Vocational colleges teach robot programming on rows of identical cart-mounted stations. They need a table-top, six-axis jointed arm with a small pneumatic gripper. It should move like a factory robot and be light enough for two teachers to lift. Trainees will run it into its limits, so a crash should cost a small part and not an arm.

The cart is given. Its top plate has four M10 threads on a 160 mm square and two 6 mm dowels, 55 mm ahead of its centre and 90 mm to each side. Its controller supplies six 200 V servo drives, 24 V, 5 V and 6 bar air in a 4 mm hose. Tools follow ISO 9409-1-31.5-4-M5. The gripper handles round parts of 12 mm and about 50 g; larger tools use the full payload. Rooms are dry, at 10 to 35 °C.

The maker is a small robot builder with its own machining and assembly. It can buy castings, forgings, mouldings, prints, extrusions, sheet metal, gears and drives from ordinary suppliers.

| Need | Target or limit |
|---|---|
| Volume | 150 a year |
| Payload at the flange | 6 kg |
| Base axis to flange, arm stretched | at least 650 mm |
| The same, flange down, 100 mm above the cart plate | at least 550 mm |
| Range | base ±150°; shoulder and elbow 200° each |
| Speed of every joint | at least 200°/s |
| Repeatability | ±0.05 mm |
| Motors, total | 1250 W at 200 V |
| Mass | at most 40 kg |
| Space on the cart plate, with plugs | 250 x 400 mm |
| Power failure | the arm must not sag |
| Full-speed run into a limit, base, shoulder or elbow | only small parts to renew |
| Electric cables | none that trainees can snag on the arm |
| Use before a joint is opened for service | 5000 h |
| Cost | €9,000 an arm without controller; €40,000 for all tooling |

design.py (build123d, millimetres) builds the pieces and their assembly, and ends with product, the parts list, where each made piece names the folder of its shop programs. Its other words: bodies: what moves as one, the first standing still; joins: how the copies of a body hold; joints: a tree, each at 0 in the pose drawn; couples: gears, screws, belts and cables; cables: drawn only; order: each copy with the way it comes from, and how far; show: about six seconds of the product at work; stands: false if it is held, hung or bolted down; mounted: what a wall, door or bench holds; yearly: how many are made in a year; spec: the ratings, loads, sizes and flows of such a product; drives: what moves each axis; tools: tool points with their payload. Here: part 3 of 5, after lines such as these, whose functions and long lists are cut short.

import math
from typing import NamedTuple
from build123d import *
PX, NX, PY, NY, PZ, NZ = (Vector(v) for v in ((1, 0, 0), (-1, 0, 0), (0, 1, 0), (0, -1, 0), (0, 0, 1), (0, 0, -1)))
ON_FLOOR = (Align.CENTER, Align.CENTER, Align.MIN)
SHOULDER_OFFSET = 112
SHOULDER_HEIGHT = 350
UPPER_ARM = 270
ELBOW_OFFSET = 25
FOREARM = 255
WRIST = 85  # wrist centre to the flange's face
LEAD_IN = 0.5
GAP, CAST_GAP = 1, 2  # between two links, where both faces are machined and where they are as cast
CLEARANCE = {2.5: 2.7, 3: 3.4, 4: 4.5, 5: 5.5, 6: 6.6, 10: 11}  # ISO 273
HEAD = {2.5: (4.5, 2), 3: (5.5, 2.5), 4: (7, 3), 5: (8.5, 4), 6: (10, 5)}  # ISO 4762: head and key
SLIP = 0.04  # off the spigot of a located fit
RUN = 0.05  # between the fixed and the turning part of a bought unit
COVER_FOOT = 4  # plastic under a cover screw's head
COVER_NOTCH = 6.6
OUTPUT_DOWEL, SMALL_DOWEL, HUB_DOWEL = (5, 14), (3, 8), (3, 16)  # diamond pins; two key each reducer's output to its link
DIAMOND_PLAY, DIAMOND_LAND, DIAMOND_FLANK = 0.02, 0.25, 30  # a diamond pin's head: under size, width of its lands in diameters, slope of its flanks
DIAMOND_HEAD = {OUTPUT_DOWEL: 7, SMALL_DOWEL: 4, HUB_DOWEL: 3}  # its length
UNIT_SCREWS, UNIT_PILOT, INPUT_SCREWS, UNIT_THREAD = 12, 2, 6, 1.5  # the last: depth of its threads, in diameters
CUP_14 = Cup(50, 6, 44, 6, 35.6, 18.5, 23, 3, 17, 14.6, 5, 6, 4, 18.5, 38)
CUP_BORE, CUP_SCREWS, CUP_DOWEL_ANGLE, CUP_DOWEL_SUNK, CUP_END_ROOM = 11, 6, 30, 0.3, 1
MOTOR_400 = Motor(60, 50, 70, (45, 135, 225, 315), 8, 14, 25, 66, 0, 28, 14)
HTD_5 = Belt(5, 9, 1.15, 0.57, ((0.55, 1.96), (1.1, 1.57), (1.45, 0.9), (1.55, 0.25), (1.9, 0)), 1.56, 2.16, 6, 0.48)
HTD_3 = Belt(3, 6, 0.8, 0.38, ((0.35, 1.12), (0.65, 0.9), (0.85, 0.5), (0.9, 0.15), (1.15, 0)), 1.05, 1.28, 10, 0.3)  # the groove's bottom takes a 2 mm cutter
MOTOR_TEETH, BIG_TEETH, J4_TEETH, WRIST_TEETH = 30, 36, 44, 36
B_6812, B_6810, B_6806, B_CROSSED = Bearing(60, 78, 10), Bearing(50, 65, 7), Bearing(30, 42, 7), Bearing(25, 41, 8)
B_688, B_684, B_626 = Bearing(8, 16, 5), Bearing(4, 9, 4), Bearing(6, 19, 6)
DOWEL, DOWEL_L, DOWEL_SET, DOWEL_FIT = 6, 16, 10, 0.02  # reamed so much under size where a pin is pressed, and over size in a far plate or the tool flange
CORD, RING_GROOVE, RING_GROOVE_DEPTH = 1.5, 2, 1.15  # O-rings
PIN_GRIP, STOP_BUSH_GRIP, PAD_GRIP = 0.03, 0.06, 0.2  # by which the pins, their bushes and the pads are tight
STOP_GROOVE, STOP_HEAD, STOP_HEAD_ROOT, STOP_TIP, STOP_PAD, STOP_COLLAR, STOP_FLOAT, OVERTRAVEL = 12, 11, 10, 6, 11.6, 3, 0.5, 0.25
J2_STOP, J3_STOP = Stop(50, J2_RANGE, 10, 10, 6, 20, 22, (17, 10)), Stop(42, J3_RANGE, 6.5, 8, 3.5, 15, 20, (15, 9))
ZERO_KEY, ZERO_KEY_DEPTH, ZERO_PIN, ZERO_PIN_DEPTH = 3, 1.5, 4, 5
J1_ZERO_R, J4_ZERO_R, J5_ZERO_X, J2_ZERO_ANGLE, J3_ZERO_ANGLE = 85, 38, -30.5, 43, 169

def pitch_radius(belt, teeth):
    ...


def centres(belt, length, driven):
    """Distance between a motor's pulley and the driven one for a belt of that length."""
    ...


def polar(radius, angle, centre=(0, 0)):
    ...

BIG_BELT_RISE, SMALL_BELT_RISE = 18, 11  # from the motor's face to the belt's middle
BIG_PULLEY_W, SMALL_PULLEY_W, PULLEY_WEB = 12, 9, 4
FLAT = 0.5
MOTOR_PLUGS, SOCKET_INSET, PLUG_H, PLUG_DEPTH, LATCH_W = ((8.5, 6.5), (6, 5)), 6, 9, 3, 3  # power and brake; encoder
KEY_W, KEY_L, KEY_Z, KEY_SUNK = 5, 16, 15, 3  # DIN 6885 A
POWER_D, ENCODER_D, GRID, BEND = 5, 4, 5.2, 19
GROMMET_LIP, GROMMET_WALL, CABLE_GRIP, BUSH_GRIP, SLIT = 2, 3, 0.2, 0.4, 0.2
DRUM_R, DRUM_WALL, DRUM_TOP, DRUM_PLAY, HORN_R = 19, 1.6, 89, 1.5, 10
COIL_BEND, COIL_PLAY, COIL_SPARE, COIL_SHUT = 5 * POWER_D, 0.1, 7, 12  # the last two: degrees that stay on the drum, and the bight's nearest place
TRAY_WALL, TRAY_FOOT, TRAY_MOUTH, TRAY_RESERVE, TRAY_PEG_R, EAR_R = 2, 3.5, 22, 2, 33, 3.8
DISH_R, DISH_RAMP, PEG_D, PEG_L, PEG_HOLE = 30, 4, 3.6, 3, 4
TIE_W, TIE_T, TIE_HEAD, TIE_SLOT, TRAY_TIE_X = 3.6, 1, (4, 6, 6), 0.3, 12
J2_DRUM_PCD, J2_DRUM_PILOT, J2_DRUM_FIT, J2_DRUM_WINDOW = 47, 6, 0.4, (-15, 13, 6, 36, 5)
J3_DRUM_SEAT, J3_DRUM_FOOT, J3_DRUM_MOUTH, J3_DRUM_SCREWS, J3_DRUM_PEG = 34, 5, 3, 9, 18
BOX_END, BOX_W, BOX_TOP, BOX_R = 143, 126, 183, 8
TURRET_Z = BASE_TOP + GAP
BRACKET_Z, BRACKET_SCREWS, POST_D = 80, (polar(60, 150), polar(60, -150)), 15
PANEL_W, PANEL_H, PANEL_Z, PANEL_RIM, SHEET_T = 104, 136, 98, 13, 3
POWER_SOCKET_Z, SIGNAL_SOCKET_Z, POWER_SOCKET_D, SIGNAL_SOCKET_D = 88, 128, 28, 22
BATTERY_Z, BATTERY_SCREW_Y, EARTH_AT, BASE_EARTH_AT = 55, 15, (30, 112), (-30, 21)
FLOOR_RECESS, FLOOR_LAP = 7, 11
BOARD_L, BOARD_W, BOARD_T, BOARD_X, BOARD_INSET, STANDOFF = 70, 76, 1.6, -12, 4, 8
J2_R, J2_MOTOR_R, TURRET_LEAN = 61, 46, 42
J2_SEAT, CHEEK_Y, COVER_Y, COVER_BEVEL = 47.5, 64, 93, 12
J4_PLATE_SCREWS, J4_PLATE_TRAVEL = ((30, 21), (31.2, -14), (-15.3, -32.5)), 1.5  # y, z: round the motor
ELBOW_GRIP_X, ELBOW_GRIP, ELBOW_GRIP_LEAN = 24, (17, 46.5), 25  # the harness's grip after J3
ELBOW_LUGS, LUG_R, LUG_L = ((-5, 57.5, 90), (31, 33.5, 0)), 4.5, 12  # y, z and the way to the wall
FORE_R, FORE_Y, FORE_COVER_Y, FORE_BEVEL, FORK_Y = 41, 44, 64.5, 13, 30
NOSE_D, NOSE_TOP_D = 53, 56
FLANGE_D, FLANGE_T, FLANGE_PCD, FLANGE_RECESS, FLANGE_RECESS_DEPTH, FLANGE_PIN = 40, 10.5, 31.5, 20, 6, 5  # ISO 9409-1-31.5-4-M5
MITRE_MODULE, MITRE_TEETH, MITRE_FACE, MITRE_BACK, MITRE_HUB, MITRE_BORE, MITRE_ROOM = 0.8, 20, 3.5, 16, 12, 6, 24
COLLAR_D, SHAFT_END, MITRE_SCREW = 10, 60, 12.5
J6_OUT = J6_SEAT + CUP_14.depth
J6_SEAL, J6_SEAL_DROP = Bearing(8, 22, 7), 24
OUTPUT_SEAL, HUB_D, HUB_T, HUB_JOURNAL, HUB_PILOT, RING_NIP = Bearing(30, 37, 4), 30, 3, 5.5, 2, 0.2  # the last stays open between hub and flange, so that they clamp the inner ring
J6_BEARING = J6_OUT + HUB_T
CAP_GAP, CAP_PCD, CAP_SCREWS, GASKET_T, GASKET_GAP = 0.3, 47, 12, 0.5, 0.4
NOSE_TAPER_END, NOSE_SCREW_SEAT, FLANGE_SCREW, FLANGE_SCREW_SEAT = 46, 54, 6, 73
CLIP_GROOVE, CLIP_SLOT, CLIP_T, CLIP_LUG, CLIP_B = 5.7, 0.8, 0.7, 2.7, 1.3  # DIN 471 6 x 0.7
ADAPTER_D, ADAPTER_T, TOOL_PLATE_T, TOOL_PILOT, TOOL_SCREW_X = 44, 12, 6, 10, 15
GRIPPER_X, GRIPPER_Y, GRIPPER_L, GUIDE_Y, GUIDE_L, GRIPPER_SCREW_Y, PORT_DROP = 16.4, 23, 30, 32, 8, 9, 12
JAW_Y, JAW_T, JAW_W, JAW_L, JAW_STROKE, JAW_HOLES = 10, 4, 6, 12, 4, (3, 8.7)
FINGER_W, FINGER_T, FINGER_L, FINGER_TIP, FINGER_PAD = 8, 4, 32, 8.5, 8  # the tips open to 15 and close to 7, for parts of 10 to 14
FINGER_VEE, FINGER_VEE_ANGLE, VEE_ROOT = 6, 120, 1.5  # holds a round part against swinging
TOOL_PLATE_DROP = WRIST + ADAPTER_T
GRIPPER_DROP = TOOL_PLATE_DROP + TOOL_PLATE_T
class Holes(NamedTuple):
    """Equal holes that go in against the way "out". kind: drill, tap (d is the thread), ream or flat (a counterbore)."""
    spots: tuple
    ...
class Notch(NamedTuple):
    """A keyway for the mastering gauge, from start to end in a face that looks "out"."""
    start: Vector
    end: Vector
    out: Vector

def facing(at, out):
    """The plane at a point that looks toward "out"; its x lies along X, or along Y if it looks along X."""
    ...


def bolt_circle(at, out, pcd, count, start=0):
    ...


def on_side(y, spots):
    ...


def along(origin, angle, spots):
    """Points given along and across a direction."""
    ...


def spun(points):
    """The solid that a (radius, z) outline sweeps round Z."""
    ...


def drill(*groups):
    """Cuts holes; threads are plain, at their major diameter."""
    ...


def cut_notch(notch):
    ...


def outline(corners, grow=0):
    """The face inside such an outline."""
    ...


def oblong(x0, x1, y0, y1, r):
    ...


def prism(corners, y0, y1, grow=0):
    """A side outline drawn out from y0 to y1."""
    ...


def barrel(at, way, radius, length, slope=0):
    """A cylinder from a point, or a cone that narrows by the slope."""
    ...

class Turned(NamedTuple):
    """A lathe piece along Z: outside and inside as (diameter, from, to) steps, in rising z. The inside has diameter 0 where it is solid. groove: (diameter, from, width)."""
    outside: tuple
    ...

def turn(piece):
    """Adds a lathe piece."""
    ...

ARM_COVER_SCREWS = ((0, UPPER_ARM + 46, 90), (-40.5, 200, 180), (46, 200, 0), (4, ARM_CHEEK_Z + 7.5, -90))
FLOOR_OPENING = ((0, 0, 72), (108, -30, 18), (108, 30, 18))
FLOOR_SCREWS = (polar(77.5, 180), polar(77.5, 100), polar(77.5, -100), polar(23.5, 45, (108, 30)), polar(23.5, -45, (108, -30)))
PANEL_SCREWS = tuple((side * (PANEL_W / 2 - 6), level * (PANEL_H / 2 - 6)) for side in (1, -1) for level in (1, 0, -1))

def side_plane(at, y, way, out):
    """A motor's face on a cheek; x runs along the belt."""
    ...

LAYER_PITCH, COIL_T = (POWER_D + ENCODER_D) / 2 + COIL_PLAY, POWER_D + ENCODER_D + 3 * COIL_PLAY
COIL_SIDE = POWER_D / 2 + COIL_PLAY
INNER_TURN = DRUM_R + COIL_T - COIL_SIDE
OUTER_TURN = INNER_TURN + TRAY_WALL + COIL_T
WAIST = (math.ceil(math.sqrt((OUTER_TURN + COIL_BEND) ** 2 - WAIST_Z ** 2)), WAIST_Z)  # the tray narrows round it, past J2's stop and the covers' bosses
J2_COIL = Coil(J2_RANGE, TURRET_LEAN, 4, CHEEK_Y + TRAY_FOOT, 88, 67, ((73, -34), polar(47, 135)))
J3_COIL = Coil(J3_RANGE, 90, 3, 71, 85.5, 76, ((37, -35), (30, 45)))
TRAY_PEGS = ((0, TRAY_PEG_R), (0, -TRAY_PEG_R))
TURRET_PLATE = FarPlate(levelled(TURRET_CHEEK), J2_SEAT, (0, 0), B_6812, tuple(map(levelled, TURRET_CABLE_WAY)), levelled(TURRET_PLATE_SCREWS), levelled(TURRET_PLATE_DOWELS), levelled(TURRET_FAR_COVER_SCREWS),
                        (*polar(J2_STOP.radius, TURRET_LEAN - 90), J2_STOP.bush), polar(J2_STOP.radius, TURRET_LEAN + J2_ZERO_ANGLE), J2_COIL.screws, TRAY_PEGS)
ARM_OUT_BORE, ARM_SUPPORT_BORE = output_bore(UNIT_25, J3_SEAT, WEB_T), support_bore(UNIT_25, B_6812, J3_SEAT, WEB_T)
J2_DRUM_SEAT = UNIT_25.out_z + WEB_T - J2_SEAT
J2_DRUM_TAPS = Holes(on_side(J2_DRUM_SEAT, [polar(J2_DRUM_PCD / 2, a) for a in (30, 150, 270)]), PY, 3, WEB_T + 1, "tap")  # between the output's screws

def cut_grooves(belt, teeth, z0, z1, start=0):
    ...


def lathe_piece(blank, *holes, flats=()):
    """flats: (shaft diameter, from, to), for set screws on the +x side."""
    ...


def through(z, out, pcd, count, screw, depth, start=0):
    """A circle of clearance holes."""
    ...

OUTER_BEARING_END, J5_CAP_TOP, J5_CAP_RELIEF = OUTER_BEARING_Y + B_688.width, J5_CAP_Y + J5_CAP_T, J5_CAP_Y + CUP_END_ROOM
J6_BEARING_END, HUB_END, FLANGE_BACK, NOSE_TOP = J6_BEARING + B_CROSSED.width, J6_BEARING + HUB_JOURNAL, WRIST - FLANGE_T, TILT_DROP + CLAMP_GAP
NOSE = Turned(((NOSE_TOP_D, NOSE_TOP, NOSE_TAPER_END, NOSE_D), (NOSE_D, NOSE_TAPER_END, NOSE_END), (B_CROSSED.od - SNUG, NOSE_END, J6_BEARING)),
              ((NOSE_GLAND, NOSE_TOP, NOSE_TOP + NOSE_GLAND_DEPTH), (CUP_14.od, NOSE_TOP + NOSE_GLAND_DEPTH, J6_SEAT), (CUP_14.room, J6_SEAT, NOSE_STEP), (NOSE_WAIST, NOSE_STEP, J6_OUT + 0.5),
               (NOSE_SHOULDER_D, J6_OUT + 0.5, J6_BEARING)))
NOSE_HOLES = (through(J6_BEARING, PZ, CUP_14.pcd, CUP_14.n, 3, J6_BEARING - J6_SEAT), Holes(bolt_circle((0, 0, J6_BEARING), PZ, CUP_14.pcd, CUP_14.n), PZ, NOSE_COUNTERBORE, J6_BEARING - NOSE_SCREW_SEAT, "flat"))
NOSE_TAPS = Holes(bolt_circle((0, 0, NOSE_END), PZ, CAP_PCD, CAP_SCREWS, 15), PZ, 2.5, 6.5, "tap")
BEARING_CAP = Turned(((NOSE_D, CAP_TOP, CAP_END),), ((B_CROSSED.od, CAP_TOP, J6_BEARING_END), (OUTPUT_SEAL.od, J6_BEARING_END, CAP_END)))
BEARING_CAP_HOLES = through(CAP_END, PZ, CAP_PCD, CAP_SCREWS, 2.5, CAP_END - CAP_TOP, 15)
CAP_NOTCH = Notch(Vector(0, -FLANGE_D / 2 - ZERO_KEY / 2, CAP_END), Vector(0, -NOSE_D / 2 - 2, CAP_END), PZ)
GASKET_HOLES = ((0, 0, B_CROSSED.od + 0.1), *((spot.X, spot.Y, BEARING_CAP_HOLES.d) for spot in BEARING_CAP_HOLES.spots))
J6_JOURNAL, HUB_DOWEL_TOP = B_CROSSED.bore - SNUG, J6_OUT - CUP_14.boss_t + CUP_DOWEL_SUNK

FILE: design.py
HUB = Turned(((HUB_D, J6_OUT, J6_BEARING), (J6_JOURNAL, J6_BEARING, HUB_END)), ((CUP_BORE, J6_OUT, J6_OUT + HUB_PILOT), (0, J6_OUT + HUB_PILOT, HUB_END)), 0.2)
HUB_CUP_TAPS = Holes(bolt_circle((0, 0, J6_OUT), NZ, CUP_14.boss_pcd, CUP_SCREWS), NZ, CUP_14.screw, HUB_END - J6_OUT + 1.5, "tap")
HUB_DOWELS = Holes(bolt_circle((0, 0, J6_OUT), NZ, CUP_14.dowel_pcd, 2, CUP_DOWEL_ANGLE), NZ, HUB_DOWEL[0] - DOWEL_FIT, HUB_END - J6_OUT + 0.5, "ream")
HUB_TAP = Holes((Vector(0, 0, HUB_END),), PZ, FLANGE_SCREW, HUB_END - J6_OUT - HUB_PILOT + 2.2, "tap")
FLANGE_TOP, FLANGE_FLOOR = HUB_END + RING_NIP, WRIST - FLANGE_RECESS_DEPTH
TOOL_FLANGE = Turned(((J6_JOURNAL, FLANGE_TOP, J6_BEARING_END), (OUTPUT_SEAL.bore, J6_BEARING_END, FLANGE_BACK), (FLANGE_D, FLANGE_BACK, WRIST)), ((0, FLANGE_TOP, FLANGE_FLOOR), (FLANGE_RECESS, FLANGE_FLOOR, WRIST)))
FLANGE_DOWELS = Holes(tuple(Vector(spot.X, spot.Y, FLANGE_TOP) for spot in HUB_DOWELS.spots), NZ, HUB_DOWEL[0] + DOWEL_FIT, HUB_DOWEL_TOP + HUB_DOWEL[1] - FLANGE_TOP + 0.4, "ream")
FLANGE_SCREW_HOLES = (through(FLANGE_FLOOR, PZ, 0, 1, FLANGE_SCREW, FLANGE_FLOOR - FLANGE_TOP), Holes((Vector(0, 0, FLANGE_FLOOR),), PZ, HEAD[FLANGE_SCREW][0] + 0.5, FLANGE_FLOOR - FLANGE_SCREW_SEAT, "flat"))
FLANGE_TAPS = Holes(bolt_circle((0, 0, WRIST), PZ, FLANGE_PCD, 4, 45), PZ, 5, 7.2, "tap")
FLANGE_PIN_HOLE = Holes((Vector(0, FLANGE_PCD / 2, WRIST),), PZ, FLANGE_PIN, 6, "ream")
FLANGE_NOTCH = Notch(Vector(0, 2 - FLANGE_D / 2, FLANGE_BACK), Vector(0, -FLANGE_D / 2 - 2, FLANGE_BACK), NZ)


def make_wrist_nose():
    return lathe_piece(NOSE, *NOSE_HOLES, NOSE_TAPS)


def make_bearing_cap():
    with BuildPart() as cap:
        turn(BEARING_CAP)
        drill(BEARING_CAP_HOLES)
        cut_notch(CAP_NOTCH)
    return cap.part


def make_cap_gasket():
    with BuildPart() as gasket:
        with BuildSketch() as flat:
            Circle(NOSE_D / 2)
            for x, y, d in GASKET_HOLES:
                with Locations((x, y)):
                    Circle(d / 2, mode=Mode.SUBTRACT)
        extrude(flat.sketch, GASKET_T)
    return gasket.part


def make_output_hub():
    return lathe_piece(HUB, HUB_CUP_TAPS, HUB_DOWELS, HUB_TAP)


def make_tool_flange():
    with BuildPart() as flange:
        turn(TOOL_FLANGE)
        drill(FLANGE_DOWELS, *FLANGE_SCREW_HOLES, FLANGE_TAPS, FLANGE_PIN_HOLE)
        cut_notch(FLANGE_NOTCH)
    return flange.part


# ================================================================ Tool
ADAPTER = Turned(((FLANGE_RECESS - SLIP, WRIST - 3, WRIST), (ADAPTER_D, WRIST, TOOL_PLATE_DROP)), ((TOOL_PILOT, WRIST - 3, TOOL_PLATE_DROP),), 0.5)
ADAPTER_HOLES = (through(TOOL_PLATE_DROP, PZ, FLANGE_PCD, 4, 5, ADAPTER_T, 45), Holes(bolt_circle((0, 0, TOOL_PLATE_DROP), PZ, FLANGE_PCD, 4, 45), PZ, 9, ADAPTER_T / 2, "flat"))
ADAPTER_TAPS = Holes(bolt_circle((0, 0, TOOL_PLATE_DROP), PZ, 2 * TOOL_SCREW_X, 2), PZ, 4, 8, "tap")
TOOL_PIN_L, TOOL_PIN_SET = 12, 7
ADAPTER_PIN_HOLE = Holes(FLANGE_PIN_HOLE.spots, NZ, FLANGE_PIN, TOOL_PIN_SET + 0.5, "ream")
GRIPPER_PLATE = Turned(((TOOL_PILOT - SLIP, TOOL_PLATE_DROP - 2, TOOL_PLATE_DROP), (ADAPTER_D, TOOL_PLATE_DROP, GRIPPER_DROP)), edge=0.5)
GRIPPER_SCREW_SINK = 3.3
GRIPPER_PLATE_HOLES = (through(TOOL_PLATE_DROP, NZ, 2 * TOOL_SCREW_X, 2, 4, TOOL_PLATE_T), through(TOOL_PLATE_DROP, NZ, 2 * GRIPPER_SCREW_Y, 2, 3, TOOL_PLATE_T, 90),
                       Holes(bolt_circle((0, 0, TOOL_PLATE_DROP), NZ, 2 * GRIPPER_SCREW_Y, 2, 90), NZ, 6, GRIPPER_SCREW_SINK, "flat"))
FINGER_FACE, VEE_Z, VEE_DEPTH = FINGER_T - FINGER_TIP, FINGER_L - FINGER_PAD / 2, FINGER_VEE / 2 / math.tan(math.radians(FINGER_VEE_ANGLE / 2))
FINGER_PROFILE = ((FINGER_T, 0.5), (FINGER_T, FINGER_L - 3), (0, FINGER_L), (FINGER_FACE, FINGER_L), (FINGER_FACE, VEE_Z + FINGER_VEE / 2), (FINGER_FACE + VEE_DEPTH, VEE_Z), (FINGER_FACE, VEE_Z - FINGER_VEE / 2),
                  (FINGER_FACE, FINGER_L - FINGER_PAD), (0, JAW_L + 4), (0, 0.5))
FINGER_HOLES = Holes(tuple(Vector(0, FINGER_T, z) for z in JAW_HOLES), PY, CLEARANCE[2.5], FINGER_T, "flat")


def make_tool_adapter():
    return lathe_piece(ADAPTER, *ADAPTER_HOLES, ADAPTER_TAPS, ADAPTER_PIN_HOLE)


def make_gripper_plate():
    return lathe_piece(GRIPPER_PLATE, *GRIPPER_PLATE_HOLES)


def make_finger():
    """y = 0 lies on the jaw's outer face; z runs toward the tip."""
    with BuildPart() as finger:
        with BuildSketch(Plane.YZ) as side:
            Polygon(*FINGER_PROFILE, align=None)
        extrude(side.sketch, FINGER_W / 2, both=True)
        fillet(finger.edges().filter_by(Axis.X).sort_by_distance((0, FINGER_FACE + VEE_DEPTH, VEE_Z))[0], VEE_ROOT)
        drill(FINGER_HOLES)
    return finger.part


# ================================================================ Sheets and board
def grommet_seat(columns):
    length, width = round(columns * GRID / 2 + GROMMET_WALL), round(GRID + GROMMET_WALL)
    return oblong(-length, length, -width, width, 4)


PANEL_OUTLINE = oblong(-PANEL_W / 2, PANEL_W / 2, -PANEL_H / 2, PANEL_H / 2, 5)
PANEL_HOLES = (*((y, z, CLEARANCE[4]) for y, z in PANEL_SCREWS), (0, POWER_SOCKET_Z - PANEL_Z, POWER_SOCKET_D + 0.3), (0, SIGNAL_SOCKET_Z - PANEL_Z, SIGNAL_SOCKET_D + 0.3))
HOLDER_TAPS = Holes(tuple(Vector(y, BATTERY_Z - PANEL_Z, 0) for y in (BATTERY_SCREW_Y, -BATTERY_SCREW_Y)), NZ, 3, SHEET_T + 1.5, "tap")
EARTH_HOLE = Holes((Vector(EARTH_AT[0], EARTH_AT[1] - PANEL_Z, 0),), NZ, 4, SHEET_T + 0.5)
BASE_COLUMNS, ELBOW_COLUMNS = 5, 3
GROMMET_SEAT = grommet_seat(BASE_COLUMNS)
BRACKET_OUTLINE = ((17, -8, 7), (17, 8, 7), (*BRACKET_SCREWS[0], 7), (*BRACKET_SCREWS[1], 7))
BRACKET_HOLES = tuple((x, y, CLEARANCE[5]) for x, y in BRACKET_SCREWS)
ELBOW_BRACKET = Plane((ELBOW_GRIP_X, *ELBOW_GRIP), x_dir=NZ.rotate(Axis.X, ELBOW_GRIP_LEAN), z_dir=PX)
# The elbow bracket's blank lies in the elbow's y and z. Its leg is bent forward beside the J4 motor and carries the J3 drum; it passes between the ways of the driver to the J4 plate's screws
LEG_BEND_R, LEG_K, LEG_CORNER = 3, 0.38, 3
LEG_ROOT, LEG_ALLOWANCE = J3_DRUM_SEAT - SHEET_T - LEG_BEND_R, math.pi / 2 * (LEG_BEND_R + LEG_K * SHEET_T)
LEG_AXIS = LEG_ROOT + LEG_ALLOWANCE + ELBOW_GRIP_X - LEG_BEND_R  # J3 on the blank
LEG_LOW, LEG_NECK, LEG_HIGH = J4_PLATE_SCREWS[1][1] + LEG_CORNER, 8, J4_PLATE_SCREWS[0][1] - LEG_CORNER
ELBOW_GROMMET_SEAT = tuple((*along(ELBOW_GRIP, ELBOW_GRIP_LEAN - 90, [(u, v)])[0], r) for u, v, r in grommet_seat(ELBOW_COLUMNS))
ELBOW_RIM, ELBOW_EARS = [(y, z, r + SHEET_T) for y, z, r in ELBOW_GROMMET_SEAT], [(y, z, LUG_R) for y, z, _ in ELBOW_LUGS]
ELBOW_LEG = ((20, LEG_NECK - LEG_CORNER, -LEG_CORNER), (13, LEG_LOW + LEG_CORNER, LEG_CORNER), (-15, LEG_LOW + LEG_CORNER, LEG_CORNER), (-15, -2, LEG_CORNER), (1, 11, -10), (16, LEG_HIGH - LEG_CORNER, LEG_CORNER))  # in x and z
ELBOW_BRACKET_OUTLINE = ((LEG_ROOT - 1, LEG_HIGH + LEG_CORNER, -LEG_CORNER), ELBOW_EARS[1], ELBOW_RIM[3], ELBOW_EARS[0], (2, 32, -8), (14, LEG_NECK + LEG_CORNER, LEG_CORNER), *((LEG_AXIS - x, z, r) for x, z, r in ELBOW_LEG))
J3_DRUM_TAPS = Holes(on_side(J3_DRUM_SEAT, [polar(J3_DRUM_SCREWS / 2, a, J3_COIL.horn) for a in (0, 180)]), PY, 3, SHEET_T + 1.5, "tap")
J3_DRUM_PEG_AT = polar(J3_DRUM_PEG, 0, J3_COIL.horn)
ELBOW_BRACKET_HOLES = (*((y, z, CLEARANCE[3]) for y, z, _ in ELBOW_LUGS), (LEG_AXIS - J3_DRUM_PEG_AT[0], J3_DRUM_PEG_AT[1], PEG_HOLE))
BOARD_SCREWS = tuple((sx * (BOARD_L / 2 - BOARD_INSET), sy * (BOARD_W / 2 - BOARD_INSET)) for sx in (1, -1) for sy in (1, -1))
BOARD_OUTLINE, STANDOFF_D = oblong(-BOARD_L / 2, BOARD_L / 2, -BOARD_W / 2, BOARD_W / 2, 3), 4.2
FLOOR_OUTLINE = tuple((x, y, r + FLOOR_LAP - 0.5) for x, y, r in FLOOR_OPENING)
FLOOR_HOLES = (*((x, y, CLEARANCE[3]) for x, y in FLOOR_SCREWS), *((BOARD_X + x, y, STANDOFF_D) for x, y in BOARD_SCREWS))


def flat_piece(corners, holes, thickness, drilled=(), slot=()):
    with BuildPart() as part:
        with BuildSketch() as flat:
            add(outline(corners))
            for x, y, d in holes:
                with Locations((x, y)):
                    Circle(d / 2, mode=Mode.SUBTRACT)
            if slot:
                add(outline(slot), mode=Mode.SUBTRACT)
        extrude(flat.sketch, thickness)
        drill(*drilled)
    return part.part


def make_panel():
    return flat_piece(PANEL_OUTLINE, PANEL_HOLES, SHEET_T, (HOLDER_TAPS, EARTH_HOLE))


def make_harness_bracket():
    """Holds the harness under J1, so that the joint's twist doesn't reach the plugs."""
    return flat_piece(BRACKET_OUTLINE, BRACKET_HOLES, SHEET_T, slot=GROMMET_SEAT)


def elbow_bracket_blank():
    return flat_piece(ELBOW_BRACKET_OUTLINE, ELBOW_BRACKET_HOLES, SHEET_T, slot=ELBOW_GROMMET_SEAT).solid()


def make_elbow_bracket():
    """Carries the J3 drum, and holds the harness before the J4 motor's plugs and the wrist's loop."""
    blank = elbow_bracket_blank()
    leg_from = lambda y: Solid.make_box(LEG_AXIS, LEG_HIGH - LEG_LOW + 2, SHEET_T, Plane((y, LEG_LOW - 1, 0)))
    with BuildPart() as bracket:
        add(Plane.YZ.offset(ELBOW_GRIP_X).location * (blank - leg_from(LEG_ROOT)))
        with BuildSketch(Plane((ELBOW_GRIP_X - LEG_BEND_R, LEG_ROOT, LEG_NECK))) as bend:
            Circle(LEG_BEND_R + SHEET_T)
            Circle(LEG_BEND_R, mode=Mode.SUBTRACT)
            Rectangle(LEG_AXIS, LEG_AXIS, align=Align.MIN, mode=Mode.INTERSECT)
        extrude(bend.sketch, LEG_HIGH - LEG_NECK)
        add(Plane((LEG_AXIS, J3_DRUM_SEAT - SHEET_T, 0), x_dir=NX, z_dir=PY).location * (blank & leg_from(LEG_ROOT + LEG_ALLOWANCE)))
        drill(J3_DRUM_TAPS)
    return bracket.part


def make_floor_plate():
    return flat_piece(FLOOR_OUTLINE, FLOOR_HOLES, SHEET_T)


def make_encoder_board():
    return flat_piece(BOARD_OUTLINE, [(x, y, 3.2) for x, y in BOARD_SCREWS], BOARD_T)


# ================================================================ Drums and trays of the harness's coils, printed in PA12, with their origins on the axis
def tie_plane(coil, at, way):
    """At a point in the face of a wall, halfway up the ribbon; x looks through the wall."""
    return Plane(on_side(coil.floor + coil.columns * GRID / 2, [at])[0], x_dir=on_side(0, [polar(1, way)])[0], z_dir=on_side(0, [polar(1, way + 90)])[0])


def drum_tie(coil):
    return tie_plane(coil, polar(DRUM_R, coil.tie_angle), coil.tie_angle + 180)


def tray_tie(coil):
    return tie_plane(coil, (TRAY_TIE_X, OUTER_TURN + COIL_SIDE), 90)


def tie_loop(coil):
    """The inside of a tie that is drawn tight round the ribbon and a wall."""
    squeeze = COIL_PLAY + CABLE_GRIP
    half = coil.columns * GRID / 2 - squeeze
    return oblong(squeeze - COIL_T, DRUM_WALL, -half, half, POWER_D / 2 - CABLE_GRIP)


def cut_tie_way(plane, coil):
    """A slot under the ribbon and a notch over it, with a flat between them on the wall's back."""
    (x, low, r), _, (_, high, _), _ = tie_loop(coil)
    room = r + TIE_T + TIE_SLOT
    with BuildSketch(plane) as way:
        add(outline(oblong(x - room, DRUM_WALL + TIE_T + TIE_SLOT, low - room, high + 2 * GRID, TIE_T)))
        Rectangle(2 * DRUM_WALL, high - low, mode=Mode.SUBTRACT)
    extrude(way.sketch, TIE_W / 2 + TIE_SLOT, both=True, mode=Mode.SUBTRACT)


def peg(at):
    """It stands out toward -y."""
    return facing(at, NY).location * spun([(0, 0), (PEG_D / 2, 0), (PEG_D / 2, PEG_L - LEAD_IN), (PEG_D / 2 - LEAD_IN, PEG_L), (0, PEG_L)])


def add_drum(coil, foot):
    """A tube that turns in the far plate's bore. The ribbon enters it through a gap in its head, round a hollow horn."""
    bore_r, (x, z), sill, horn_foot = DRUM_R - DRUM_WALL, coil.horn, coil.floor - 2 * TIE_T, coil.floor - HORN_R
    add(barrel((0, foot, 0), PY, DRUM_R, DRUM_TOP - foot))
    add(barrel((0, foot, 0), PY, bore_r, DRUM_TOP - foot), mode=Mode.SUBTRACT)
    with BuildSketch(side_plane((0, 0), DRUM_TOP, coil.tie_angle, NY)) as gap:
        Rectangle(2 * DRUM_R, 2 * DRUM_R, align=Align.MIN)
        with Locations((0, DRUM_R)):
            Rectangle(DRUM_WALL, DRUM_R)
    extrude(gap.sketch, DRUM_TOP - sill, mode=Mode.SUBTRACT)
    add(barrel((x, horn_foot, z), PY, HORN_R - COIL_PLAY, DRUM_TOP - horn_foot))
    add(barrel((x, horn_foot, z), PY, HORN_R - COIL_PLAY - DRUM_WALL, DRUM_TOP - horn_foot), mode=Mode.SUBTRACT)
    cut_tie_way(drum_tie(coil), coil)


def make_j2_drum():
    """Stands on the upper arm's web, with a pilot in its hole. The ribbon leaves for the neck through a window."""
    bore_d = 2 * (DRUM_R - DRUM_WALL)
    foot = Turned(((ARM_OUT_BORE.steps[-1][0] - J2_DRUM_FIT, -J2_DRUM_PILOT, 0), (J2_DRUM_PCD, 0, COVER_FOOT)), ((bore_d, -J2_DRUM_PILOT, COVER_FOOT),), LEAD_IN)
    with BuildPart() as drum:
        add(facing((0, J2_DRUM_SEAT, 0), PY).location * spun([*foot.outer, (bore_d / 2, COVER_FOOT), (bore_d / 2, -J2_DRUM_PILOT)]))
        add([barrel(at, PY, EAR_R, COVER_FOOT) for at in J2_DRUM_TAPS.spots])
        add_drum(J2_COIL, J2_DRUM_SEAT + COVER_FOOT)
        extrude(outline(oblong(*J2_DRUM_WINDOW)), DRUM_R + 1, mode=Mode.SUBTRACT)
        drill(Holes(J2_DRUM_TAPS.spots, NY, CLEARANCE[3], COVER_FOOT, "flat"))
    return drum.part


def make_j3_drum():
    """Stands on the elbow bracket's leg, with a peg in it and two screws that are driven through the horn. The ribbon leaves its open end above the foot."""
    with BuildPart() as drum:
        add_drum(J3_COIL, J3_DRUM_SEAT + J3_DRUM_FOOT)
        with Locations((0, J3_DRUM_SEAT + J3_DRUM_FOOT, 0)):
            Box(3 * DRUM_R, J3_DRUM_MOUTH, 2 * DRUM_R, align=(Align.CENTER, Align.MIN, Align.MIN), mode=Mode.SUBTRACT)
        add([barrel((0, J3_DRUM_SEAT, 0), PY, DRUM_R, J3_DRUM_FOOT).split(Plane.XY, Keep.BOTTOM), peg(*on_side(J3_DRUM_SEAT, [J3_DRUM_PEG_AT]))])
        drill(Holes(J3_DRUM_TAPS.spots, NY, CLEARANCE[3], J3_DRUM_FOOT, "flat"))
    return drum.part


def coil_tray(coil, stop, reliefs=()):
    """A floor and a wall round the coil. The bay's upper wall runs on inside, between the bight and the ribbon that comes in. reliefs: (x, z, radius)."""
    outer, inner, bush = OUTER_TURN + COIL_SIDE, INNER_TURN + COIL_SIDE, polar(stop.radius, coil.lean - 90)
    room = ((0, 0, outer), (*WAIST, COIL_SIDE - COIL_BEND), (coil.bay, INNER_TURN - COIL_BEND, COIL_BEND + COIL_SIDE), (TRAY_MOUTH + 6, inner + 3, -3), (TRAY_MOUTH + 1, outer - 1, 1))
    with BuildPart() as tray:
        add(prism(room, CHEEK_Y, DRUM_TOP, TRAY_WALL))
        add(prism(room, coil.floor, DRUM_TOP), mode=Mode.SUBTRACT)
        with Locations((TRAY_MOUTH, coil.floor, inner + TRAY_WALL)):  # the ribbon's way in
            Box(COIL_T, DRUM_TOP, outer, align=Align.MIN, mode=Mode.SUBTRACT)
        add(prism([(x, inner + TRAY_WALL / 2, TRAY_WALL / 2) for x in (TRAY_TIE_X + TIE_W, TRAY_MOUTH + COIL_T)], coil.floor, DRUM_TOP))
        with Locations((TRAY_MOUTH, coil.rim, 0)):  # under the cover's bevel
            Box(2 * outer, DRUM_TOP, 3 * outer, align=(Align.MAX, Align.MIN, Align.CENTER), mode=Mode.SUBTRACT)
        ears = [prism(((x, z, EAR_R), (0, 0, 3 * EAR_R)), CHEEK_Y, CHEEK_Y + TRAY_FOOT) for x, z in coil.screws]
        add([*ears, *map(peg, on_side(CHEEK_Y, TRAY_PEGS))])
        add(facing((0, coil.floor, 0), NY).location * spun([(0, 0), (DISH_R + DISH_RAMP, 0), (DISH_R, DRUM_PLAY), (0, DRUM_PLAY)]), mode=Mode.SUBTRACT)  # the drum's tie goes round in this dish
        for holes, top in ((((0, 0, DRUM_R + DRUM_PLAY), (*bush, (stop.bush + STOP_COLLAR + GAP) / 2)), coil.floor), (reliefs, DRUM_TOP)):
            for x, z, r in holes:
                add(barrel((x, CHEEK_Y, z), PY, r, top - CHEEK_Y), mode=Mode.SUBTRACT)
        cut_tie_way(tray_tie(coil), coil)
        drill(Holes(on_side(CHEEK_Y, coil.screws), NY, CLEARANCE[3], TRAY_FOOT, "flat"))
    return tray.part


def make_j2_tray():
    """The stop's bush stands in a window of the waist, behind the wall's face."""
    (x, z), side = TURRET_PLATE.stop[:2], J2_STOP.relief[0] + GAP
    plain = coil_tray(J2_COIL, J2_STOP)
    with BuildPart() as tray:
        add(plain)
        with Locations((x, J2_SEAT, z)):
            Box(side, J2_STOP.bush_l + GAP, J2_STOP.bush + STOP_COLLAR + 2 * GAP, align=(Align.CENTER, Align.MIN, Align.CENTER), mode=Mode.SUBTRACT)
    return tray.part


def make_j3_tray():
    """Its wall is relieved at the cover's top boss, and open at the mastering pin."""
    boss = (UPPER_ARM - ARM_COVER_SCREWS[0][1], 0, COVER_NOTCH / 2 + TRAY_WALL)
    return coil_tray(J3_COIL, J3_STOP, (boss, (*polar(J3_STOP.radius, J3_ZERO_ANGLE + J3_COIL.lean), ZERO_PIN / 2 + GAP)))


# ================================================================ Bought: strain wave gears
def revolved(points, *holes):
    with BuildPart() as part:
        add(spun(points))
        drill(*holes)
    return part.part


def unit_flange_holes(unit):
    return through(unit.flange_t, PZ, unit.pcd, UNIT_SCREWS, unit.screw, unit.flange_t, 15)


def unit_output_taps(unit):
    return Holes(bolt_circle((0, 0, unit.out_z), PZ, unit.out_pcd, unit.out_n, unit.dowel_angle + 180 / unit.out_n), PZ, unit.out_screw, UNIT_THREAD * unit.out_screw, "tap")


def unit_dowel_holes(unit):
    d, length = unit.dowel
    return Holes(bolt_circle((0, 0, unit.out_z), PZ, unit.out_pcd, 2, unit.dowel_angle), PZ, d, length / 2 + 0.5, "flat")


def unit_input_taps(unit):
    return Holes(bolt_circle((0, 0, -unit.in_z), NZ, unit.in_pcd, INPUT_SCREWS), NZ, 3, UNIT_THREAD * 3, "tap")


def make_unit_housing(unit):
    """With the circular spline and the crossed rollers' outer track."""
    body, out, cup, hub, top, low = (unit.body - SLIP) / 2, unit.out_d / 2 + RUN, unit.cup / 2, unit.in_d / 2 + RUN, unit.out_z - UNIT_PILOT - GAP, -unit.depth
    return revolved([(hub, low), (body - LEAD_IN, low), (body, low + LEAD_IN), (body, 0), (unit.flange / 2, 0), (unit.flange / 2, unit.flange_t), (body, unit.flange_t), (body, top), (out, top),
                     (out, top - 5), (out + 2, top - 7), (out, top - 9), (out, 3), (cup + 2, 3), (cup + 2, low + 16), (cup + RUN, low + 16), (cup + RUN, low + 8), (hub, low + 8)], unit_flange_holes(unit))

def make_unit_output(unit):
    """With the flexible cup, and the crossed rollers as one ridge."""
    out, cup, shaft, top, low = (unit.out_d - SLIP) / 2, unit.cup / 2, unit.shaft / 2 + RUN, unit.out_z - UNIT_PILOT - GAP, 9 - unit.depth
    return revolved([(shaft, unit.out_z), (out - LEAD_IN, unit.out_z), (out, unit.out_z - LEAD_IN), (out, top - 5), (out + 2, top - 7), (out, top - 9), (out, 4), (cup, 4), (cup, low), (cup - 0.8, low), (cup - 0.8, 4), (shaft, 4)],
                    unit_output_taps(unit), unit_dowel_holes(unit))


def make_unit_input(unit):
    """The hollow shaft with the wave generator."""
    hub, cam, low, top = (unit.in_d - SLIP) / 2, unit.cup / 2 - 0.8 - RUN, 9 - unit.depth, unit.length - unit.in_z
    return revolved([(unit.bore / 2, -unit.in_z), (hub, -unit.in_z), (hub, low), (cam, low), (cam, low + 7), (unit.shaft / 2, low + 7), (unit.shaft / 2, top), (unit.bore / 2, top)], unit_input_taps(unit))


def make_circular_spline(cup):
    return lathe_piece(Turned(((cup.od - SLIP, 0, cup.width),), ((cup.teeth_d + 2 * RUN, 0, cup.width),), 0.1), through(cup.width, PZ, cup.pcd, cup.n, 3, cup.width))


def make_flexspline(cup):
    r, boss, low = cup.teeth_d / 2, cup.boss / 2, -cup.depth
    return revolved([(CUP_BORE / 2, low), (boss, low), (boss, low + 0.5), (r - 2, low + 0.5), (r - 0.2, low + 2.3), (r - 0.2, -0.5), (r, 0), (r, cup.width), (r - 0.7, cup.width), (r - 0.7, low + 2.5),
                     (r - 2.2, low + 1), (boss, low + 1), (boss, low + cup.boss_t), (CUP_BORE / 2, low + cup.boss_t)], through(low, NZ, cup.boss_pcd, CUP_SCREWS, cup.screw, cup.boss_t),
                    Holes(bolt_circle((0, 0, cup.boss_t + low), PZ, cup.dowel_pcd, 2, CUP_DOWEL_ANGLE), PZ, SMALL_DOWEL[0], cup.boss_t, "flat"))


def set_screw_tap(outside, bore_d, z, d=3):
    """A radial thread on the +x side of a hub."""
    return Holes((Vector(outside / 2, 0, z),), PX, d, (outside - bore_d) / 2 + FLAT, "tap")


def generator_tap(cup):
    return set_screw_tap(cup.hub, cup.shaft, -cup.hub_l / 2)


def make_wave_generator(cup):
    """Its hub looks into the cup."""
    r, hole = cup.teeth_d / 2 - 0.7 - RUN, cup.shaft / 2
    return revolved([(hole, -cup.hub_l), (cup.hub / 2, -cup.hub_l), (cup.hub / 2, 0), (r, 0), (r, cup.width), (r - 1.5, cup.width), (r - 1.5, cup.width - 1), (r - 4, cup.width - 1), (r - 4, cup.width),
                     (COLLAR_D / 2, cup.width), (COLLAR_D / 2, cup.width + 0.5), (hole, cup.width + 0.5)], generator_tap(cup))


# ================================================================ Bought: servo motors
def motor_frame(motor, z0, z1):
    """The square frame, its corners relieved for the screws."""
    with BuildSketch(Plane.XY.offset(z0)) as frame:
        RectangleRounded(motor.frame, motor.frame, 3)
        with PolarLocations(motor.pcd / 2 + motor.screw, 4, 45):
            SlotCenterToCenter(2 * motor.screw, HEAD[motor.screw][0] + 1, mode=Mode.SUBTRACT)
    extrude(frame.sketch, z1 - z0)


def plug_shape(size, socket=False):
    """A plug with its latch arm, or the socket that it fills. z = 0 is the socket's mouth."""
    (w, h), play = size, RUN * socket
    y, low = -h / 2, -PLUG_DEPTH
    gap = [(y, low)] if socket else [(y, PLUG_H - 2), (y - 0.7, PLUG_H - 2), (y - 0.7, low)]
    arm = [(y, PLUG_H), *gap, (y - 1.5 - play, low), (y - 1.9 - play, low + 1), (y - 1.5 - play, low + 1), (y - 1.5 - play, PLUG_H)]
    latch = Solid.extrude(Face(Wire.make_polygon([(-LATCH_W / 2 - play, *p) for p in arm])), (LATCH_W + 2 * play, 0, 0))
    return latch.fuse(Solid.make_box(w + 2 * play, h + 2 * play, PLUG_H - low).moved(Location((-w / 2 - play, y - play, low))))


def make_motor_stator(motor):
    with BuildPart() as stator:
        with BuildSketch() as flange:
            RectangleRounded(motor.frame, motor.frame, 3)
        extrude(flange.sketch, -motor.flange_t)
        motor_frame(motor, -motor.stator_l, -motor.flange_t)
        Cylinder((motor.pilot - SLIP) / 2, 2.5, align=ON_FLOOR)
        Hole(motor.shaft / 2 + RUN)
        with Locations((0, 0, -motor.stator_l)):
            Cylinder(motor.frame / 4 + 0.5, motor.stator_l - 12, align=ON_FLOOR, mode=Mode.SUBTRACT)
        drill(Holes(tuple(Vector(*polar(motor.pcd / 2, a), 0) for a in motor.holes), PZ, CLEARANCE[motor.screw], motor.flange_t, "flat"))
    return stator.part


def make_motor_rotor(motor):
    """The 14 mm shaft has a keyway, the 8 mm one a flat."""
    steps = ((motor.shaft, motor.cap_z - 10, 1 - motor.stator_l), (motor.frame / 2, 1 - motor.stator_l, -12 - RUN), (motor.shaft, -12 - RUN, motor.shaft_l))
    if motor.shaft == B_688.bore:
        return lathe_piece(Turned(steps), flats=((motor.shaft, SMALL_BELT_RISE - 4, motor.shaft_l),))
    with BuildPart() as rotor:
        turn(Turned(steps))
        add(key_seat(motor) * make_key(), mode=Mode.SUBTRACT)
    return rotor.part


def make_motor_brake(motor):
    with BuildPart() as brake:
        motor_frame(motor, motor.cap_z, -motor.stator_l)
        Hole(motor.shaft / 2 + RUN)
    return brake.part


def make_motor_encoder(motor):
    with BuildPart() as cap:
        with Locations((0, 0, motor.cap_z - motor.encoder_l)):
            Cylinder(0.4 * motor.frame, motor.encoder_l, align=ON_FLOOR)
        chamfer(cap.faces().sort_by(Axis.Z)[0].edges(), 2)
        split(bisect_by=Plane.XZ.offset(motor.step), keep=Keep.BOTTOM)
        drill(Holes((Vector(0, 0, motor.cap_z),), PZ, motor.shaft + 2 * RUN, 10.5, "flat"))
        add([facing(spot, NY).location * plug_shape(size, True) for spot, size in zip(motor.sockets, MOTOR_PLUGS)], mode=Mode.SUBTRACT)
    return cap.part


def make_motor_plug(size):
    with BuildPart() as plug:
        add(plug_shape(size))
    return plug.part


def key_seat(motor):
    return Plane((motor.shaft / 2 - KEY_SUNK, 0, KEY_Z), x_dir=PZ, z_dir=PX).location


def make_key():
    with BuildPart() as key:
        with BuildSketch() as plan:
            SlotOverall(KEY_L, KEY_W)
        extrude(plan.sketch, KEY_W)
    return key.part


# ================================================================ Bought: pulleys (z = 0 on the motor's face), belts and gears
BIG_HUB, BIG_SCREW_Z = 33, 8
BIG_PULLEY_TAP, SMALL_PULLEY_TAP = set_screw_tap(BIG_HUB, MOTOR_400.shaft + 4, BIG_SCREW_Z, 4), set_screw_tap(28, B_688.bore, SMALL_BELT_RISE)
WRIST_PULLEY_TAP, MITRE_TAP = set_screw_tap(34, B_688.bore, SMALL_BELT_RISE), set_screw_tap(MITRE_HUB, MITRE_BORE, MITRE_SCREW)


def flanged_pulley(belt, rise, hub, shaft, tap):
    od, low, high, start = 2 * (pitch_radius(belt, MOTOR_TEETH) - belt.land), rise - belt.width / 2 - 0.5, rise + belt.width / 2 + 0.5, OUTER_BEARING_END - FORE_Y
    turn(Turned(((hub, start, low - 1), (od + 4, low - 1, low), (od, low, high), (od + 4, high, high + 1)), ((shaft, start, high + 1),), 0.2))
    cut_grooves(belt, MOTOR_TEETH, low, high)
    drill(tap)


def make_big_motor_pulley():
    with BuildPart() as pulley:
        flanged_pulley(HTD_5, BIG_BELT_RISE, BIG_HUB, MOTOR_400.shaft, BIG_PULLEY_TAP)
        Box(MOTOR_400.shaft / 2 + KEY_W - KEY_SUNK + 0.3, KEY_W, 2 * MOTOR_400.shaft_l, align=(Align.MIN, Align.CENTER, Align.MIN), mode=Mode.SUBTRACT)
    return pulley.part


def make_small_pulley():
    with BuildPart() as pulley:
        flanged_pulley(HTD_3, SMALL_BELT_RISE, COLLAR_D, B_688.bore, SMALL_PULLEY_TAP)
    return pulley.part


def make_wrist_pulley():
    """Its outer side has no flange, so the belt slides on from there."""
    od, start = 2 * (pitch_radius(HTD_3, WRIST_TEETH) - HTD_3.land), OUTER_BEARING_END - FORE_Y
    low, high = SMALL_BELT_RISE - HTD_3.width / 2 - 0.5, SMALL_BELT_RISE + SMALL_PULLEY_W / 2
    with BuildPart() as pulley:
        turn(Turned(((COLLAR_D, start, low - 1), (od + 4, low - 1, low), (od, low, high)), ((B_688.bore, start, high),), 0.2))
        cut_grooves(HTD_3, WRIST_TEETH, low, high, 180 / WRIST_TEETH)
        drill(WRIST_PULLEY_TAP)
    return pulley.part


def make_belt(belt, length, driven):
    """Round the motor's pulley at the origin and the driven one on +x; its middle is z = 0."""
    r1, r2, c = pitch_radius(belt, MOTOR_TEETH), pitch_radius(belt, driven), centres(belt, length, driven)
    normal = math.acos((r1 - r2) / c)
    wrap, span = r1 * (math.pi - normal), c * math.sin(normal)

    def at(s, inward):
        """The point s along the pitch line from the back of the motor's pulley."""
        s = (s + length / 2) % length - length / 2
        way, run = abs(s), min(max(abs(s) - wrap, 0), span)
        if way <= wrap + span:
            x, y = polar(run, math.degrees(normal) - 90, polar(r1 - inward, math.degrees(max(math.pi - way / r1, normal))))
        else:
            x, y = polar(r2 - inward, math.degrees((length / 2 - way) / r2), (c, 0))
        return x, y if s >= 0 else -y

    tooth = [(-u, depth) for u, depth in belt.tooth[::-1]] + list(belt.tooth)
    inside = [at(k * belt.pitch + u, belt.land + depth) for k in range(round(length / belt.pitch)) for u, depth in tooth]
    with BuildPart() as loop:
        extrude(Face(outline(((0, 0, r1), (c, 0, r2)), belt.back).outer_wire(), [Wire.make_polygon(inside)]), belt.width / 2, both=True)
    return loop.part


def make_mitre_gear():
    """The cone's apex is the origin; a tooth gap lies on +x."""
    cone, m = MITRE_MODULE * MITRE_TEETH / math.sqrt(2), MITRE_MODULE
    toe = 1 - MITRE_FACE / cone
    heel = lambda h, scale=1: (scale * (cone + h) / math.sqrt(2), scale * (cone - h) / math.sqrt(2))
    half = ((-1.25, 0.44), (-0.6, 0.63), (0, 0.83), (0.5, 1.06), (1.2, 1.46))  # height and half width of a gap, in modules
    gap = [(h, w) for h, w in half] + [(h, -w) for h, w in half[::-1]]
    ends = [Wire.make_polygon([(heel(h * m, scale)[0], w * m * scale, heel(h * m, scale)[1]) for h, w in gap]) for scale in (toe - 0.1, 1.1)]
    root, rim = heel(-2 * m, toe), heel(-2.2 * m)
    with BuildPart() as gear:
        add(spun([(MITRE_BORE / 2, root[1]), root, heel(m, toe), heel(m), rim, (MITRE_HUB / 2, rim[1]), (MITRE_HUB / 2, MITRE_BACK - 0.5), (COLLAR_D / 2, MITRE_BACK - 0.5), (COLLAR_D / 2, MITRE_BACK), (MITRE_BORE / 2, MITRE_BACK)]))
        with PolarLocations(0, MITRE_TEETH):
            add(Solid.make_loft(ends, ruled=True), mode=Mode.SUBTRACT)
        drill(MITRE_TAP)
    return gear.part


# ================================================================ Bought: bearings and seals, standing on z = 0
def make_ring(bore_d, od, length, edge=0.2):
    return lathe_piece(Turned(((od, 0, length),), ((bore_d, 0, length),), edge))


def ball_track(bearing):
    """Radius of the balls' circle, and a ball's diameter."""
    return (bearing.bore + bearing.od) / 4, (bearing.od - bearing.bore) / 4


def make_small_ring(bearing, outer):
    """The balls are one ridge in the outer ring, which runs in the inner ring's groove"""
    land, (pitch, ball) = bearing.bore + 0.32 * (bearing.od - bearing.bore), ball_track(bearing)
    with BuildPart() as ring:
        add(make_ring(land + 2 * RUN, bearing.od, bearing.width, 0.1) if outer else make_ring(bearing.bore, land, bearing.width, 0.1))
        with Locations((0, 0, bearing.width / 2)):
            Torus(pitch, ball / 2 + (0 if outer else RUN), mode=Mode.ADD if outer else Mode.SUBTRACT)
    return ring.part


def make_thin_ring(bearing, outer):
    pitch, ball = ball_track(bearing)
    with BuildPart() as ring:
        add(make_ring(2 * pitch + 0.6 * ball, bearing.od, bearing.width) if outer else make_ring(bearing.bore, 2 * pitch - 0.6 * ball, bearing.width))
        with Locations((0, 0, bearing.width / 2)):
            Torus(pitch, ball / 2 + RUN, mode=Mode.SUBTRACT)
    return ring.part


def make_ball_cage(bearing):
    pitch, ball = ball_track(bearing)
    with BuildPart() as cage:
        with Locations((0, 0, bearing.width / 2 - ball / 4)):
            add(make_ring(2 * pitch - 0.35 * ball, 2 * pitch + 0.35 * ball, ball / 2, 0.05))
        with Locations((0, 0, bearing.width / 2)):
            with PolarLocations(pitch, 18, 10):
                Sphere(ball / 2)
    return cage.part


def make_crossed_roller_ring(outer):
    """The rollers are one ridge on the inner ring."""
    track, mid, w = (B_CROSSED.bore + B_CROSSED.od) / 4 + (RUN if outer else 0), B_CROSSED.width / 2, B_CROSSED.width
    rim = (B_CROSSED.od if outer else B_CROSSED.bore) / 2
    return revolved([(rim, 0), (track, 0), (track, mid - 2), (track + 2, mid), (track, mid + 2), (track, w), (rim, w)])


def make_shaft_seal():
    """The air side lies on z = 0."""
    r, rim, w = J6_SEAL.bore / 2, J6_SEAL.od / 2, J6_SEAL.width
    return revolved([(rim - 0.5, 0), (rim, 0.7), (rim, w - 0.7), (rim - 0.5, w), (rim - 2, w), (rim - 2, 2), (r + 2.2, 2), (r + 2, 3.5), (r + 2.8, 4.6), (r + 2.2, w - 0.4), (r + 1.6, w - 0.4), (r, 5), (r + 1.4, 2), (r + 1.5, 0)])


def make_output_seal():
    """A light lip without a spring, for grease. The air side lies on z = 0."""
    r, rim, w = OUTPUT_SEAL.bore / 2, OUTPUT_SEAL.od / 2, OUTPUT_SEAL.width
    return revolved([(rim - 0.3, 0), (rim, 0.4), (rim, w - 0.4), (rim - 0.3, w), (rim - 1.1, w), (rim - 1.1, 1.2), (r + 1.6, 1.2), (r + 1.1, w - 0.8), (r + 0.6, w - 0.4), (r, w - 1), (r + 0.7, 1), (r + 0.9, 0)])


def make_o_ring(bore_d, cord=CORD):
    with BuildPart() as ring:
        Torus((bore_d + cord) / 2, cord / 2)
    return ring.part


# ================================================================ Bought: fasteners
def hex_socket(z, across, depth):
    with BuildSketch(Plane.XY.offset(z)) as socket:
        RegularPolygon(across / 2, 6, major_radius=False)
    extrude(socket.sketch, -depth, mode=Mode.SUBTRACT)


def make_screw(d, length):
    head, key = HEAD[d]
    with BuildPart() as screw:
        add(spun([(0, -length), (0.38 * d, -length), (d / 2, 0.12 * d - length), (d / 2, 0), (head / 2, 0), (head / 2, 0.9 * d), (head / 2 - 0.1 * d, d), (0, d)]))
        hex_socket(d, key, 0.55 * d)
    return screw.part


def make_set_screw(d, length):
    with BuildPart() as screw:
        add(spun([(0, -length), (0.38 * d, -length), (d / 2, 0.12 * d - length), (d / 2, 0), (0, 0)]))
        hex_socket(0, d / 2, d / 2)
    return screw.part


def make_dowel(d, length):
    return lathe_piece(Turned(((d, 0, length),), edge=d / 10))


def make_diamond_pin(d, length):
    """The round shank is pressed in. The head bears only on two lands, toward +y and -y, so it takes torque and leaves the centring to the pilot."""
    head, land, slope = d - DIAMOND_PLAY, DIAMOND_LAND * d, math.tan(math.radians(DIAMOND_FLANK))
    waist, shank = (land + slope * math.sqrt(head ** 2 - land ** 2)) / 2, length - DIAMOND_HEAD[d, length]
    with BuildPart() as pin:
        turn(Turned(((d, 0, shank), (head, shank, length)), edge=d / 10))
        with BuildSketch(Plane.XY.offset(shank)) as relief:
            Circle(d)
            Polygon((waist, 0), (0, waist / slope), (-waist, 0), (0, -waist / slope), align=None, mode=Mode.SUBTRACT)
        extrude(relief.sketch, length - shank, mode=Mode.SUBTRACT)
    return pin.part


def make_stop_pad(stop):
    return make_ring(STOP_TIP - PAD_GRIP, STOP_PAD, stop.pad_l)


def make_circlip():
    """As it sits in its groove, with its gap toward -y."""
    r = CLIP_GROOVE / 2
    with BuildPart() as clip:
        with BuildSketch() as flat:
            with Locations((0, 0.2 * CLIP_B)):
                Circle(r + 0.8 * CLIP_B)
            with Locations((0, -0.6 * r)):
                Rectangle(6.3, r + CLIP_LUG, align=(Align.CENTER, Align.MAX))
            Circle(r + CLIP_LUG, mode=Mode.INTERSECT)
            Circle(r, mode=Mode.SUBTRACT)
            Rectangle(1.5, r + 2 * CLIP_LUG, align=(Align.CENTER, Align.MAX), mode=Mode.SUBTRACT)
            with Locations((-1.95, -3.9), (1.95, -3.9)):
                Circle(0.6, mode=Mode.SUBTRACT)
        extrude(flat.sketch, CLIP_T)
    return clip.part


def make_nut(d, across, height):
    with BuildPart() as nut:
        with BuildSketch() as plan:
            RegularPolygon(across / 2, 6, major_radius=False)
            Circle(d / 2, mode=Mode.SUBTRACT)
        extrude(plan.sketch, height)
    return nut.part


# ================================================================ Bought: on the panel. z = 0 is the panel's outer face, or its inner one for what lies inside
SOCKET_BACK, SOCKET_RIM, SOCKET_FRONT, SOCKET_PITCH, SOCKET_NUT, CABLE_PLUG_END = 10, 3, 15, 1.5, 4, 80
CELL_D, CELL_L, CELL_Z, HOLDER_L, HOLDER_W, TAG_T, TAG_L = 14.3, 50.3, 12.5, 57, 17, 0.8, 16  # IEC 60086 size AA
HOLDER_FLOOR = 2


def make_socket(d):
    return lathe_piece(Turned(((d, -SOCKET_BACK, 0), (d + 6, 0, SOCKET_RIM), (d, SOCKET_RIM, SOCKET_FRONT)), ((0, -SOCKET_BACK, SOCKET_RIM), (d - 4, SOCKET_RIM, SOCKET_FRONT))))


def make_cable_plug(d):
    return lathe_piece(Turned(((d + 6, SOCKET_RIM + 2, SOCKET_FRONT + 6), (d + 2, SOCKET_FRONT + 6, CABLE_PLUG_END - 22), (d - 2, CABLE_PLUG_END - 22, CABLE_PLUG_END, d - 10)),
                              ((d, SOCKET_RIM + 2, SOCKET_FRONT), (0, SOCKET_FRONT, CABLE_PLUG_END)), 1))


def make_battery_holder():
    with BuildPart() as holder:
        Box(HOLDER_L, HOLDER_W, CELL_Z + 2.5, align=ON_FLOOR)
        with Locations((0, 0, CELL_Z)):
            Cylinder(CELL_D / 2, CELL_L, rotation=(0, 90, 0), mode=Mode.SUBTRACT)
        drill(through(HOLDER_FLOOR, PZ, 2 * BATTERY_SCREW_Y, 2, 3, HOLDER_FLOOR), Holes(bolt_circle((0, 0, CELL_Z), PZ, 2 * BATTERY_SCREW_Y, 2), PZ, 6, CELL_Z - HOLDER_FLOOR, "flat"))
    return holder.part


def make_cell():
    return lathe_piece(Turned(((CELL_D, 0, CELL_L - 1.2), (5, CELL_L - 1.2, CELL_L))))


def make_ring_terminal():
    with BuildPart() as terminal:
        with BuildSketch() as tongue:
            add(outline(((0, 0, 4.2), (8, 0, 1.7))))
            Circle(2.15, mode=Mode.SUBTRACT)
        extrude(tongue.sketch, TAG_T)
        add(barrel((7, 0, 2.2), PX, 2.2, TAG_L - 7))
    return terminal.part


# ================================================================ Bought: gripper and fitting. The gripper's z = 0 is its back; z runs toward the jaws
JAW_ROOT, JAW_FLOOR, RACK_W, RACK_L, RACK_H, PINION_D = GRIPPER_L + GUIDE_L, 2, 3.5, 18, 4, 3
RACK_Z = JAW_ROOT - JAW_FLOOR - RACK_H
GRIPPER_TAPS = Holes(bolt_circle((0, 0, 0), NZ, 2 * GRIPPER_SCREW_Y, 2, 90), NZ, 3, 6.5, "tap")
GRIPPER_PORT = Holes((Vector(0, GRIPPER_Y / 2, PORT_DROP),), PY, 5, 5, "tap")
JAW_TAPS = Holes(tuple(Vector(0, JAW_Y + JAW_T / 2, JAW_ROOT + z) for z in JAW_HOLES), PY, 2.5, JAW_T, "tap")
ELBOW_HEX, ELBOW_BODY, ELBOW_HEIGHT, ELBOW_REACH, HOSE = 8, 10.5, 12, 18.5, 4


def jaw_shape(play=0, stroke=0):
    """A jaw with its rack, or the room that they sweep."""
    outer = JAW_Y + JAW_T / 2
    rack = Solid.make_box(RACK_W + 2 * play, RACK_L + stroke, RACK_H + 2 * play).moved(Location((PINION_D / 2 + RUN - play, outer + 2 - RACK_L - stroke, RACK_Z - play)))
    return [rack, Solid.make_box(JAW_W + 2 * play, JAW_T + stroke, JAW_FLOOR + JAW_L).moved(Location((-JAW_W / 2 - play, outer - JAW_T - stroke, JAW_ROOT - JAW_FLOOR)))]


def pinion_shape(play=0):
    """The pinion between the racks, at its pitch diameter, or its room."""
    axle, r, low, high = 1 + play, PINION_D / 2 + 2 * play, RACK_Z - play, RACK_Z + RACK_H + play
    return spun([(0, low - 3), (axle, low - 3), (axle, low), (r, low), (r, high), (axle, high), (axle, high + 1), (0, high + 1)])


def make_gripper_pinion():
    with BuildPart() as pinion:
        add(pinion_shape())
    return pinion.part


def make_gripper_body():
    with BuildPart() as body:
        Box(GRIPPER_X, GRIPPER_Y, GRIPPER_L, align=ON_FLOOR)
        chamfer(body.edges().filter_by(Axis.Z), 1)
        with Locations((0, 0, GRIPPER_L)):
            Box(GRIPPER_X - 3, GUIDE_Y, GUIDE_L, align=ON_FLOOR)
        with PolarLocations(0, 2):
            add(jaw_shape(RUN, JAW_STROKE), mode=Mode.SUBTRACT)
        add(pinion_shape(RUN), mode=Mode.SUBTRACT)
        drill(GRIPPER_TAPS, GRIPPER_PORT)
    return body.part


def make_gripper_jaw():
    with BuildPart() as jaw:
        add(jaw_shape())
        drill(JAW_TAPS)
    return jaw.part


def make_air_elbow():
    """Its hexagon seats on z = 0; the hose goes in from +x."""
    with BuildPart() as elbow:
        add(make_nut(2.5, ELBOW_HEX, 4))
        add(spun([(0, -4), (2.5, -4), (2.5, 0), (3, 0), (3, 4), (ELBOW_BODY / 2, 4), (ELBOW_BODY / 2, ELBOW_HEIGHT), (0, ELBOW_HEIGHT)]))
        with Locations((0, 0, ELBOW_HEIGHT)):
            Sphere(ELBOW_BODY / 2 - 0.05)
        add([barrel((0, 0, ELBOW_HEIGHT), PX, ELBOW_BODY / 2 - 0.25, ELBOW_REACH - 2), barrel((0, 0, ELBOW_HEIGHT), PX, HOSE, ELBOW_REACH)])
        add([barrel((0, 0, -4), PZ, 1.25, ELBOW_HEIGHT + 4), barrel((-1.5, 0, ELBOW_HEIGHT), PX, HOSE / 2 + 0.1, ELBOW_REACH + 2)], mode=Mode.SUBTRACT)
    return elbow.part


# ================================================================ Where things stand
WORLD = Location()
TURRET = Pos(0, 0, TURRET_Z)
ARM = Pos(-SHOULDER_OFFSET, 0, SHOULDER_HEIGHT)
TURRET_FAR = ARM * Rot(0, TURRET_LEAN, 0)
ELBOW = ARM * Pos(0, 0, UPPER_ARM)
J3_TRAY = ELBOW * Rot(0, J3_COIL.lean, 0)
FORE = ELBOW * Pos(-FOREARM, 0, ELBOW_OFFSET)
NEAR, FAR, DOWN = (FORE * facing((0, 0, 0), way).location for way in (NY, PY, NZ))
MITRE = DOWN * Rot(0, 0, 180 / MITRE_TEETH)
PANEL = Plane.YZ.offset(BOX_END).location * Pos(0, PANEL_Z)
